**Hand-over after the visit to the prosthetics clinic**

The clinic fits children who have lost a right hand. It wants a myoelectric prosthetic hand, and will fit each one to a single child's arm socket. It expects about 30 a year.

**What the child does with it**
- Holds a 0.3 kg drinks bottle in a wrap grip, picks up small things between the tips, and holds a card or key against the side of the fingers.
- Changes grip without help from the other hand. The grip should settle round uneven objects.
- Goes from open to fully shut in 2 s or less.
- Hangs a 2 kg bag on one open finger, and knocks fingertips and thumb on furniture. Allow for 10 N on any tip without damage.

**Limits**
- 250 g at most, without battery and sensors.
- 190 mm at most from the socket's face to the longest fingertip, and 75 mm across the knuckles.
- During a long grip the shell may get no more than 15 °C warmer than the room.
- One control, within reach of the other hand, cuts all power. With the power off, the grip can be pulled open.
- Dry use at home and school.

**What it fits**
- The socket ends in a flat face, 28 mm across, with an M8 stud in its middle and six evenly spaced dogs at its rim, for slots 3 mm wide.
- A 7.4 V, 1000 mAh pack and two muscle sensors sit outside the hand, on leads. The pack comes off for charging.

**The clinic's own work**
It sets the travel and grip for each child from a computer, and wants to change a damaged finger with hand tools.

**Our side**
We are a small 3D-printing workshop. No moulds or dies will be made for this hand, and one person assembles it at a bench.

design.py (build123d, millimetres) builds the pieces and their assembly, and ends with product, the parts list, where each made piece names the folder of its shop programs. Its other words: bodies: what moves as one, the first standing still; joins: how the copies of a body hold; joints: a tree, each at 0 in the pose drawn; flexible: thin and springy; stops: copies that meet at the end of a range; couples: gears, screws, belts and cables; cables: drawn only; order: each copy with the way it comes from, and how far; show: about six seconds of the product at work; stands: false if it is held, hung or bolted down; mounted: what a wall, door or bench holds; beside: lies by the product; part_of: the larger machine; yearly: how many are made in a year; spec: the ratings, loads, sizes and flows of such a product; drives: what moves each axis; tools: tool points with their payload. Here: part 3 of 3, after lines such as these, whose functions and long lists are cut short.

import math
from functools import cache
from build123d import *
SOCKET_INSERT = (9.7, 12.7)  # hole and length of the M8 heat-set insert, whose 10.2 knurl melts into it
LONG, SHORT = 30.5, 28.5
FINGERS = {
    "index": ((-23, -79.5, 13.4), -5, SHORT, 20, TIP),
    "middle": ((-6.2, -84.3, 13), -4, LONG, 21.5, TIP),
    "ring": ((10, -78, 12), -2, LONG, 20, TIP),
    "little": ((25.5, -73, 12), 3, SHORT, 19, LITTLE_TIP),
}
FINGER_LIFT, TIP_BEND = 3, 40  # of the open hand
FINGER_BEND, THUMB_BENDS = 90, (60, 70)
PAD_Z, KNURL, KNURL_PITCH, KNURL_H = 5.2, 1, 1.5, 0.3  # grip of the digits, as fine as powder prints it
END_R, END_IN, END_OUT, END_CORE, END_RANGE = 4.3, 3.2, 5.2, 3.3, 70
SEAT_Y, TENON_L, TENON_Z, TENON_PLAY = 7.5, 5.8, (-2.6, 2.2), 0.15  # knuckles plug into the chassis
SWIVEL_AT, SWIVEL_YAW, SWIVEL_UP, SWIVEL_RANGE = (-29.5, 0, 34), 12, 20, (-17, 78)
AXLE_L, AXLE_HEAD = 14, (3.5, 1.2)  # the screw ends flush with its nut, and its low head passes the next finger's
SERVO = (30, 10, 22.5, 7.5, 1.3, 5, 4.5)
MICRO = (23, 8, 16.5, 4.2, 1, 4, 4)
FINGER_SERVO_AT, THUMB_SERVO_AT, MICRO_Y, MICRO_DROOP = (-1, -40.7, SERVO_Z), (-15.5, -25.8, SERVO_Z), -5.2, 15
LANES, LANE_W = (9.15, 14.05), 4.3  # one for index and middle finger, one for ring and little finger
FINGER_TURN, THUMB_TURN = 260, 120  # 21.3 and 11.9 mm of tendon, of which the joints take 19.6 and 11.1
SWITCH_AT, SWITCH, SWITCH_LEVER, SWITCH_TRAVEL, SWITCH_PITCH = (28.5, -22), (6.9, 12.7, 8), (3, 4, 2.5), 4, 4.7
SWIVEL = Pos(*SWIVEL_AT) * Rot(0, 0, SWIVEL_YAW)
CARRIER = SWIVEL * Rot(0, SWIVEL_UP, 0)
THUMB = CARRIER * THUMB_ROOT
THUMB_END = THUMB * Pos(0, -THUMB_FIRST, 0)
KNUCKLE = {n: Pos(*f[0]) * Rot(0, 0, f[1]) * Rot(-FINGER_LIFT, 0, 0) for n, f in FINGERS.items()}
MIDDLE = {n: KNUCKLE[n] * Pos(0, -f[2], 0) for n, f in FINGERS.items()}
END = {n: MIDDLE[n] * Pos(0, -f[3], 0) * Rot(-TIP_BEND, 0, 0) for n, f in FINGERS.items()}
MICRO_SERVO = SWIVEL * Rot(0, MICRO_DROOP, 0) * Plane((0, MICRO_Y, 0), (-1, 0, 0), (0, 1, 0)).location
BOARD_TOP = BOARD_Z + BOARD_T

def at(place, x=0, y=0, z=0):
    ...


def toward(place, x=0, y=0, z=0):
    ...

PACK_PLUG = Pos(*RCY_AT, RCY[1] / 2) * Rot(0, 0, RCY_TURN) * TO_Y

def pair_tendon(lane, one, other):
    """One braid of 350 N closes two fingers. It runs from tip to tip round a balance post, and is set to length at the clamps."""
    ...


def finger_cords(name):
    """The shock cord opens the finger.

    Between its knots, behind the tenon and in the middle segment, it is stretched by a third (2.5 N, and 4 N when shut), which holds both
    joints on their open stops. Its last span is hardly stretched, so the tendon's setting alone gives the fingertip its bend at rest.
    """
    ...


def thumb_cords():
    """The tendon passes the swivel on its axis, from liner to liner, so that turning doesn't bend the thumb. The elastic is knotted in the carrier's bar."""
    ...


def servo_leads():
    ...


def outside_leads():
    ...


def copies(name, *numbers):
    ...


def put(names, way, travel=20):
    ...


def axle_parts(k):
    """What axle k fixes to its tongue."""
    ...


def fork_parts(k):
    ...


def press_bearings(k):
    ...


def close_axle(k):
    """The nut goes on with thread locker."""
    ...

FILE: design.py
def hinge(name, on, moves, place, end, start=0):
    return {"name": name, "type": "hinge", "on": on, "moves": moves, "at": list(place.position), "axis": list(toward(place, x=-1)), "range": [start, end]}


def pulled(joint, drive, bend, turn):
    # The tendon takes up the ratio's stroke from open to shut; between, its lever grows as it lifts off the cores, and a fingertip closes early
    return {"follows": joint, "drive": drive, "ratio": bend / turn, "cable": True}


def linked(joint, to, ratio=1):
    return {"follows": joint, "drive": to, "ratio": ratio, "cable": True}


def limits(joint, ends, *between):
    return [{"joint": joint, "at": end, "between": list(between)} for end in ends]


SEGMENTS = {
    "index": ("First segment short-1", "Middle segment-1", "Fingertip-1"),
    "middle": ("First segment long-1", "Middle segment long-1", "Fingertip-2"),
    "ring": ("First segment long-2", "Middle segment-2", "Fingertip-3"),
    "little": ("First segment short-2", "Middle segment short-1", "Little fingertip-1"),
}
UP, UNDER, WRISTWARD = (0, 0, 1), (0, 0, -1), toward(SWIVEL, y=1)
bodies = {
    "palm": ["Chassis-1"],
    "finger spool": ["Finger spool-1", "Servo output-1", "Small screw-3", "Drive bearing inner-1", *copies("Balance post", 1, 2)],
    "thumb spool": ["Thumb spool-1", "Servo output-2", "Horn screw-1"],
    "carrier": ["Thumb carrier-1", "Swivel crank-1", "Tolerance ring-1", "Swivel hub-1", "Swivel servo output-1", "Drive bearing outer-2", "Drive bearing inner-3",
                "Small screw-15", "Small insert-15", "Thumb liner-1", *axle_parts(9)],
    "thumb first": ["Thumb segment-1", *fork_parts(9), *fork_parts(10), *copies("Guide pin", 9, 15)],
    "thumb tip": ["Thumb tip-1", "Guide pin-10", "Clamp screw-5", "Small insert-20", *axle_parts(10)],
    "switch lever": ["Switch lever-1"],
}
joints = [
    {"name": "fingers", "type": "hinge", "on": "palm", "moves": "finger spool", "at": list(FINGER_SERVO_AT), "axis": [-1, 0, 0], "range": [0, FINGER_TURN]},
    {"name": "thumb bend", "type": "hinge", "on": "palm", "moves": "thumb spool", "at": list(THUMB_SERVO_AT), "axis": [0, -1, 0], "range": [0, THUMB_TURN]},
    {"name": "thumb swivel", "type": "hinge", "on": "palm", "moves": "carrier", "at": list(SWIVEL_AT), "axis": list(WRISTWARD), "range": list(SWIVEL_RANGE)},
    hinge("thumb base", "carrier", "thumb first", THUMB, THUMB_BENDS[0]),
    hinge("thumb end", "thumb first", "thumb tip", THUMB_END, THUMB_BENDS[1]),
    {"name": "switch", "type": "slide", "on": "palm", "moves": "switch lever", "at": [*SWITCH_AT, BOARD_TOP + SWITCH[2]], "axis": [0, 1, 0], "range": [0, SWITCH_TRAVEL], "holds_by": ["Switch lever-1", "Switch body-1"]},
]
couples = [pulled("thumb base", "thumb bend", THUMB_BENDS[0], THUMB_TURN), linked("thumb end", "thumb base", THUMB_BENDS[1] / THUMB_BENDS[0])]
stops = [*limits("thumb base", (0, THUMB_BENDS[0]), "Thumb segment-1", "Thumb carrier-1"), *limits("thumb end", (0, THUMB_BENDS[1]), "Thumb tip-1", "Thumb segment-1")]
glued = [("Thumb segment-1", "Guide pin-9"), ("Thumb segment-1", "Guide pin-15"), ("Thumb tip-1", "Guide pin-10"), ("Deck-1", "Drive bearing inner-2")]
glued += [("Chassis-1", c) for c in ("Ribbon pad-1", "Comb pin-1", "Drive bearing outer-1")]
pressed = [("Thumb segment-1", c) for c in (*fork_parts(9), *fork_parts(10))]
pressed += [("Thumb carrier-1", "Axle sleeve-9"), ("Thumb carrier-1", "Small insert-15"), ("Thumb tip-1", "Axle sleeve-10"), ("Thumb tip-1", "Small insert-20")]
pressed += [("Swivel crank-1", "Tolerance ring-1"), ("Tolerance ring-1", "Swivel hub-1"), ("Chassis-1", "Drive bearing outer-3"), ("Wrist stub-1", "Socket insert-1")]
pressed += [("Finger spool-1", c) for c in ("Drive bearing inner-1", *copies("Balance post", 1, 2))]
pressed += [("Port-1", c) for c in copies("Port contact", 1, 2, 3, 4, 5)]
pressed += [("Deck-1" if n in (5, 6) else "Chassis-1", f"Small insert-{n}") for n in range(1, 15)] + [("Deck-1" if n == 5 else "Chassis-1", f"Cover insert-{n}") for n in range(1, 9)]
finger_steps, cables = {}, [pair_tendon(LANES[0], "index", "middle"), pair_tendon(LANES[1], "ring", "little")]
for k, (name, (first, middle, tip)) in enumerate(SEGMENTS.items(), 1):
    outers, inners = (copies(f"End bearing {ring}", 2 * k - 1, 2 * k) for ring in ("outer", "inner"))
    bodies[f"{name} first"] = [first, *fork_parts(k), *fork_parts(k + 4), *copies("Guide pin", k, k + 10)]
    bodies[f"{name} middle"] = [middle, f"Guide pin-{k + 4}", f"End pin-{k}", *inners, *axle_parts(k + 4)]
    bodies[f"{name} tip"] = [tip, *outers, f"Clamp screw-{k}", f"Small insert-{k + 15}"]
    joints += [
        hinge(f"{name} knuckle", "palm", f"{name} first", KNUCKLE[name], FINGER_BEND),
        hinge(f"{name} middle joint", f"{name} first", f"{name} middle", MIDDLE[name], FINGER_BEND),
        hinge(f"{name} end joint", f"{name} middle", f"{name} tip", END[name], END_RANGE - TIP_BEND, -TIP_BEND),
    ]
    couples += [pulled(f"{name} knuckle", "fingers", FINGER_BEND, FINGER_TURN), linked(f"{name} middle joint", f"{name} knuckle"),
                pulled(f"{name} end joint", "fingers", END_RANGE - TIP_BEND, FINGER_TURN)]
    stops += [*limits(f"{name} knuckle", (0, FINGER_BEND), first, f"Knuckle-{k}"), *limits(f"{name} middle joint", (0, FINGER_BEND), middle, first),
              *limits(f"{name} end joint", (-TIP_BEND, END_RANGE - TIP_BEND), tip, middle)]
    glued += [(first, f"Guide pin-{k}"), (first, f"Guide pin-{k + 10}"), (middle, f"Guide pin-{k + 4}"), (f"Knuckle-{k}", f"Short guide pin-{k}")]
    pressed += [(first, c) for c in (*fork_parts(k), *fork_parts(k + 4))] + [(middle, f"Axle sleeve-{k + 4}"), (middle, f"End pin-{k}")]
    pressed += [(tip, c) for c in (*outers, f"Small insert-{k + 15}")] + [(f"Knuckle-{k}", f"Axle sleeve-{k}"), (f"Knuckle-{k}", f"Knuckle pin-{k}")]
    cables += finger_cords(name)
    side, ahead, back = toward(KNUCKLE[name], x=1), toward(KNUCKLE[name], y=-1), toward(END[name], z=-1)
    finger_steps[name] = [
        {"group": f"{name} tip", "steps": [{"put": [tip]}, put(f"Small insert-{k + 15}", back, 8), put([outers[0], inners[0]], -side, 8), put([outers[1], inners[1]], side, 8), put(f"Clamp screw-{k}", back, 8)]},
        {"group": f"{name} outer half", "steps": [{"put": [middle]}, put([f"Axle sleeve-{k + 4}", f"Guide pin-{k + 4}"], side, 12), put(f"@{name} tip", toward(END[name], y=-1)), put(f"End pin-{k}", side, 12)]},
        {"group": f"{name} knuckle", "steps": [{"put": [f"Knuckle-{k}"]}, put([f"Axle sleeve-{k}", f"Short guide pin-{k}"], side, 12)]},
        {"group": f"{name} finger", "steps": [{"put": [first]}, *press_bearings(k), *press_bearings(k + 4), put(copies("Guide pin", k, k + 10), side, 12),
                                              put(f"@{name} outer half", ahead), *close_axle(k + 4), put(f"@{name} knuckle", -ahead), *close_axle(k)]},
        {"put": [f"@{name} finger"], "path": [list(ahead * (TENON_L + 2)), [0, 0, 40]]},
        put(f"Knuckle pin-{k}", toward(KNUCKLE[name], z=-1), 12),
    ]

thumb_side, thumb_ahead, thumb_back, micro_up = toward(THUMB, x=1), toward(THUMB, y=-1), toward(THUMB, z=-1), toward(MICRO_SERVO, y=1)
# The screws of both spools, of the crank and of the clamps go in with thread locker.
order = [
    {"put": ["Chassis-1"]},
    put([*copies("Small insert", 1, 2, 3, 4, 7, 8, 9, 10, 11), *copies("Cover insert", 1, 2, 3, 4)], UP, 30),
    put(copies("Small insert", 12, 13, 14), UNDER),
    put(copies("Cover insert", 6, 7, 8), (0, 1, 0)),
    put("Comb pin-1", (-1, 0, 0), 16),
    put(["Drive bearing outer-3", "Drive bearing inner-3"], WRISTWARD, 8),
    {"group": "stub", "steps": [{"put": ["Wrist stub-1"]}, put("Socket insert-1", (0, 1, 0))]},
    put("@stub", (0, 1, 0)),
    put(copies("Stub screw", 1, 2, 3), (0, 1, 0), 25),
    {"group": "finger spool", "steps": [{"put": ["Finger spool-1"]}, put(copies("Balance post", 1, 2), UP, 8), put(["Drive bearing outer-1", "Drive bearing inner-1"], (1, 0, 0))]},
    {"group": "finger drive", "steps": [{"put": ["Servo case-1", "Servo output-1"]}, put("@finger spool", (1, 0, 0)), put("Small screw-3", (1, 0, 0))]},
    put("@finger drive", UP, 40),
    {"group": "thumb drive", "steps": [{"put": ["Servo case-2", "Servo output-2"]}, put("Thumb spool-1", (0, -1, 0)), put("Horn screw-1", (0, -1, 0))]},
    put("@thumb drive", UP, 40),
    put(copies("Small screw", 1, 2, 4), UP, 35),
    *({"put": [f"{name.title()} liner-1"], "in_place": "threaded"} for name in FINGERS),
    # Each finger goes in with its link cord and elastic fitted and its clamp screw loose. The tendons are then threaded round their posts, and are set and clamped at the fingertips.
    *(step for name in ("little", "ring", "index", "middle") for step in finger_steps[name]),
    {"group": "deck", "steps": [{"put": ["Deck-1"]}, put(copies("Small insert", 5, 6), micro_up), put("Cover insert-5", UP),
                                {"put": ["Swivel liner-1"], "in_place": "threaded"}, put(["Drive bearing outer-2", "Drive bearing inner-2"], -WRISTWARD, 8)]},
    put("@deck", UP, 30),
    put([*copies("Small screw", 7, 8, 9), "Pillar screw-1"], UP, 25),
    put(["Swivel servo case-1", "Swivel servo output-1"], micro_up),
    put(copies("Small screw", 5, 6), micro_up),
    {"group": "board", "steps": [{"put": ["Control board-1"]}, put(["Switch body-1", "Switch lever-1"], UP), put(["Port-1", *copies("Port contact", 1, 2, 3, 4, 5)], UP),
                                 put([*copies("Servo socket", 1, 2, 3), "Battery socket-1"], UP), put("Sensor socket-1", UNDER)]},
    put("@board", UP, 25),
    put(copies("Small screw", 10, 11), UP),
    {"put": ["Sensor plug-1"], "path": [[0, 3.5, 0], [20, 0, 0]]},
    put([*copies("Servo plug", 1, 2, 3), "Battery plug-1"], UP),
    put("Ribbon pad-1", (0, 1, 0), 8),
    put("Cable tie-1", UP),
    {"group": "thumb tip", "steps": [{"put": ["Thumb tip-1"]}, put(["Axle sleeve-10", "Guide pin-10"], thumb_side, 12), put("Small insert-20", thumb_back, 8), put("Clamp screw-5", thumb_back, 8)]},
    {"group": "carrier", "steps": [{"put": ["Thumb carrier-1"]}, put("Axle sleeve-9", thumb_side, 12), put("Small insert-15", WRISTWARD), {"put": ["Thumb liner-1"], "in_place": "threaded"}]},
    {"group": "thumb", "steps": [{"put": ["Thumb segment-1"]}, *press_bearings(9), *press_bearings(10), put(copies("Guide pin", 9, 15), thumb_side, 12),
                                 put("@thumb tip", thumb_ahead), *close_axle(10), put("@carrier", -thumb_ahead), *close_axle(9)]},
    {"put": ["@thumb"], "path": [list(WRISTWARD * -7), list(toward(CARRIER, x=-3)), list(toward(CARRIER, x=-20, z=30))]},
    {"group": "crank", "steps": [{"put": ["Swivel hub-1"]}, put("Tolerance ring-1", WRISTWARD, 8), put("Swivel crank-1", WRISTWARD)]},
    put("@crank", WRISTWARD),
    put("Small screw-15", WRISTWARD),
    put("Back cover-1", UNDER, 40),
    put(copies("Small screw", 12, 13, 14), UNDER),
    put("Palm cover-1", UP, 30),
    put(copies("Palm screw", 1, 2, 3, 4, 5), UP),
    put(["Battery-1", "Pack socket-1", *copies("Electrode", 1, 2)], UP),
    put("Pack plug-1", toward(PACK_PLUG, z=1)),
]


def made(material, finish, *names):
    return {name: {"folder": name.lower().replace(" ", "_"), "material": material, "finish": finish} for name in names}

def bearing(name, sizes, outer, inner):
    return {f"{name} {ring}": {"bought": sizes, "material": "stainless steel 420", "finish": "stainless steel", "grams": grams} for ring, grams in (("outer", outer), ("inner", inner))}


def servo(name, kind, top, case, output):
    horn_thread = {"male": False, "d": 2, "pitch": 0.4, "from": [0, 0, top], "to": [0, 0, top - 4]}
    return {f"{name} case": {"bought": kind, "material": "aluminium 6061-T6", "finish": "dark grey paint", "grams": case},
            f"{name} output": {"bought": kind, "material": "steel C45", "finish": "steel", "grams": output, "threads": [horn_thread]}}


def connector(name, kind, grams, colour="white"):
    return {f"{name} {half}": {"bought": f"{kind} {half}", "material": "PA6", "finish": f"{colour} plastic", "grams": grams} for half in ("socket", "plug")}


SLIDE_SWITCH = "slide switch SPDT, 12.7 x 6.9, 4 mm travel, lever 2.5, 6 A at 28 V DC"
PTFE = {"material": "PTFE", "finish": "white plastic", "flexible": True}
PORT_STRIP = "pin header, female 1x5, 2 mm pitch, angled"
product = {
    "name": "Three-motor myoelectric hand for a child",
    "yearly": 30,
    "pieces": {
        **made("PA12", "black plastic", "Chassis", "Deck", "Palm cover", "Back cover", "Wrist stub", "Knuckle", "First segment short", "First segment long", "Middle segment", "Middle segment long",
               "Middle segment short", "Fingertip", "Little fingertip", "Thumb carrier", "Swivel crank", "Thumb segment", "Thumb tip"),
        **made("aluminium 6061-T6", "aluminium", "Finger spool", "Thumb spool"),
        **made("stainless steel 303", "stainless steel", "Swivel hub"),
        **made("brass C360", "brass", "Axle sleeve", "Balance post"),
        **made("FR4", "green plastic", "Control board"),  # green solder mask
        **servo("Servo", "slim digital servo 30 x 10, flat lugs, steel gears, 270 deg, 7.4 V, 0.64 N m, 1.2 A at stall", SERVO[6], 22, 0.8),
        **servo("Swivel servo", "slim micro servo 23 x 8, flat lugs, steel gears, 7.4 V, 0.3 N m, 0.6 A at stall", MICRO[6], 8.5, 0.45),
        **bearing("Joint bearing", "flanged ball bearing MF62ZZ 2 x 6 x 2.5, stainless", 0.26, 0.08),
        **bearing("End bearing", "flanged ball bearing F682ZZ 2 x 5 x 2.3, stainless", 0.18, 0.06),
        **bearing("Drive bearing", "ball bearing MR106ZZ 6 x 10 x 3, stainless", 0.45, 0.25),
        "Tolerance ring": {"bought": "tolerance ring 6 x 7 x 4, stainless, slips at 0.3 N m", "material": "stainless spring steel 301", "finish": "stainless steel", "grams": 0.14, "flexible": True},
        "Axle screw": {"bought": "button head socket screw M2 x 14, head 3.5 x 1.2, A2", "material": "stainless steel 304", "finish": "stainless steel", "grams": 0.33,
                       "threads": [{"male": True, "d": 2, "pitch": 0.4, "from": [0, 0, -0.5], "to": [0, 0, -AXLE_L]}]},
        "Axle nut": {"bought": "ISO4032 M2", "finish": "stainless steel"},
        "End pin": {"bought": "ISO2338 2x10"},  # h8, so that it slides through the inner rings
        "Comb pin": {"bought": "ISO2338 2x14"},
        "Short guide pin": {"bought": "ISO2338 1x6"},
        "Guide pin": {"bought": "ISO2338 1x10"},
        "Knuckle pin": {"bought": "slotted spring pin ISO 8752 1.5 x 6, heavy duty, 1.58 kN", "material": "spring steel", "finish": "oiled spring steel", "grams": 0.05, "flexible": True},
        "Clamp screw": {"bought": "ISO7045 M2x4", "finish": "blackened steel"},
        "Small insert": {"bought": "INSERT M2x3"},
        "Small screw": {"bought": "ISO7045 M2x5", "finish": "zinc steel"},
        "Pillar screw": {"bought": "ISO7045 M2x8", "finish": "zinc steel"},
        "Horn screw": {"bought": "ISO7045 M2x4"},
        "Cover insert": {"bought": "INSERT M2.5x4"},
        "Palm screw": {"bought": "countersunk screw M2.5 x 6, cross recess, ISO 7046", "material": "steel", "finish": "zinc steel", "grams": 0.26,
                       "threads": [{"male": True, "d": 2.5, "pitch": 0.45, "from": [0, 0, -1.5], "to": [0, 0, -6]}]},
        "Stub screw": {"bought": "ISO7045 M2.5x10"},
        "Socket insert": {"bought": "heat-set insert M8 x 12.7, knurl 10.2, for a hole of 9.7", "material": "brass C360", "finish": "brass", "grams": 3,
                          "threads": [{"male": False, "d": 8, "pitch": 1.25, "from": [0, 0, 0], "to": [0, 0, -SOCKET_INSERT[1]]}]},
        **{f"{name.title()} liner": {"bought": "PTFE tube 2 x 1, cut to length", **PTFE} for name in FINGERS},
        **{f"{name} liner": {"bought": "PTFE tube 2 x 1, cut to length, one end flared", **PTFE} for name in ("Thumb", "Swivel")},
        "Switch body": {"bought": SLIDE_SWITCH, "material": "zinc steel", "finish": "blackened steel", "grams": 1.5},
        "Switch lever": {"bought": SLIDE_SWITCH, "material": "acetal (POM)", "finish": "black plastic", "grams": 0.2},
        "Port": {"bought": PORT_STRIP, "material": "PA6", "finish": "black plastic", "grams": 0.2},
        "Port contact": {"bought": PORT_STRIP, "material": "phosphor bronze", "finish": "brass", "grams": 0.03},
        **connector("Servo", "JST PH 3-way 2 A", 0.2),
        **connector("Battery", "JST XH 2-way 3 A", 0.3),
        **connector("Sensor", "JST SH 7-way", 0.15),
        **connector("Pack", "JST RCY 2-way 3 A", 0.35, "red"),
        "Cable tie": {"bought": "cable tie 2.5 x 100, nylon, 80 N", "material": "pa66", "finish": "natural white nylon", "grams": 0.3, "flexible": True},
        "Ribbon pad": {"bought": "self-adhesive rubber strip 4 x 2, cut to length", "material": "rubber EPDM", "finish": "black rubber", "grams": 0.05},
        "Battery": {"bought": "lithium polymer battery pack 2S, 7.4 V, 1000 mAh, with protection board and thermistor", "material": "lithium polymer", "finish": "#1565c8 plastic", "grams": 58},
        "Electrode": {"bought": "myoelectric sensor 27 x 18, with amplifier, 5 V 5 mA", "material": "ABS", "finish": "light grey plastic", "grams": 4.5},
    },
    "bodies": bodies,
    "joins": [*([b, a, "press"] for a, b in pressed), *([b, a, "glue"] for a, b in glued),
              *([c, "Control board-1", "solder"] for c in ("Switch body-1", "Port-1", "Battery socket-1", "Sensor socket-1", *copies("Servo socket", 1, 2, 3))),
              *([f"{name} plug-{n}", f"{name} socket-{n}", "press"] for name, n in (("Servo", 1), ("Servo", 2), ("Servo", 3), ("Battery", 1), ("Sensor", 1), ("Pack", 1)))],
    "joints": joints,
    "stops": stops,
    "couples": couples,
    "drives": [
        {"joint": "fingers", "by": ["Servo case-1", "Servo output-1"], "rated": 0.25, "peak": 0.64, "speed": 165},
        {"joint": "thumb bend", "by": ["Servo case-2", "Servo output-2"], "rated": 0.25, "peak": 0.64, "speed": 150},
        {"joint": "thumb swivel", "by": ["Swivel servo case-1", "Swivel servo output-1"], "rated": 0.1, "peak": 0.3, "speed": 250},
    ],
    # The load lies on the middle finger's pad, as in a wrap grip.
    "tools": [{"on": "Middle segment long-1", "at": list(at(MIDDLE["middle"], 0, -FINGERS["middle"][3] / 2, PAD_Z)), "payload_kg": 0.3}],
    # Pack, 7.4 V: red and brown leads -> RCY plug, where it comes off to be charged -> yellow sleeve -> J1 -> switch SW1, the stop, which cuts everything -> fuse F1, 3 A.
    # Servo rail, 7.4 V, 3 A with all three at stall: J2 thumb bend (1.2 A), J3 thumb swivel (0.6 A), J4 fingers (1.2 A).
    #   Each servo holds its own driver and potentiometer; its three-wire lead brings ground, supply and the pulse from U1.
    #   Its current returns through a shunt of its own, which U1 reads. At an object U1 draws the pulse back until the servo takes its rated
    #   torque, 0.18 A and 1.4 W; above that it lets a servo pull for 2 s. Once the digits stand still, U1 eases to half that torque, 0.05 A and
    #   0.35 W: the friction of gears and tendons now works for the grip and keeps it, and the closed shell stays cool to the skin.
    #   There are no brakes; with the switch off, the fingers can be pulled open.
    # Logic rail, 5 V, 30 mA from U2: controller U1, and both muscle sensors by the grey ribbons on J5.
    # J6 is the computer's port: ground at both ends, three signals behind 1 k each, and no supply.
    "cables": [*cables, *thumb_cords(), *servo_leads(), *outside_leads()],
    "order": order,
    "show": [
        {"move": {"thumb swivel": 65}, "seconds": 0.6},
        {"move": {"fingers": 128, "thumb bend": 60}, "seconds": 1},  # tip grip
        {"move": {"fingers": 0, "thumb bend": 0}, "seconds": 1},
        {"move": {"thumb swivel": -5, "fingers": 233}, "seconds": 1.6},  # fist
        {"move": {"thumb bend": 70}, "seconds": 0.6},  # key grip
        {"move": {"thumb bend": 0, "fingers": 0, "thumb swivel": 0}, "seconds": 1.6},
    ],
    "stands": False,
    "mounted": ["Wrist stub-1"],
    "part_of": "forearm prosthesis",
    "beside": ["Battery-1", "Pack socket-1", "Pack plug-1", "Electrode-1", "Electrode-2"],
    "spec": {
        "grams": 215, "volts": 7.4, "mates": [["Socket insert-1", "M8"]],
        # A 2 kg bag may hang on an open finger's first segment, and a tip is knocked with 10 N; across the swivel the thumb's clutch lets go at 5 N.
        "work": [{"drive": "fingers", "by": "motor", "out": "middle knuckle", "travel": FINGER_BEND, "newtons": 400, "rated": 250}],
        "loads": [{"on": "First segment long-1", "newtons": 20, "way": [0, 0, -1], "at": list(at(KNUCKLE["middle"], 0, -LONG / 2, PAD_Z))},
                  *({"on": copy, "newtons": 10, "way": way} for copy, way in (("Fingertip-2", [0, 0, -1]), ("Little fingertip-1", [0, 0, -1]), ("Fingertip-1", [1, 0, 0]), ("Thumb tip-1", [0, 1, 0]))),
                  {"on": "Thumb tip-1", "newtons": 10, "way": list(toward(CARRIER, z=-1))}],
    },
}
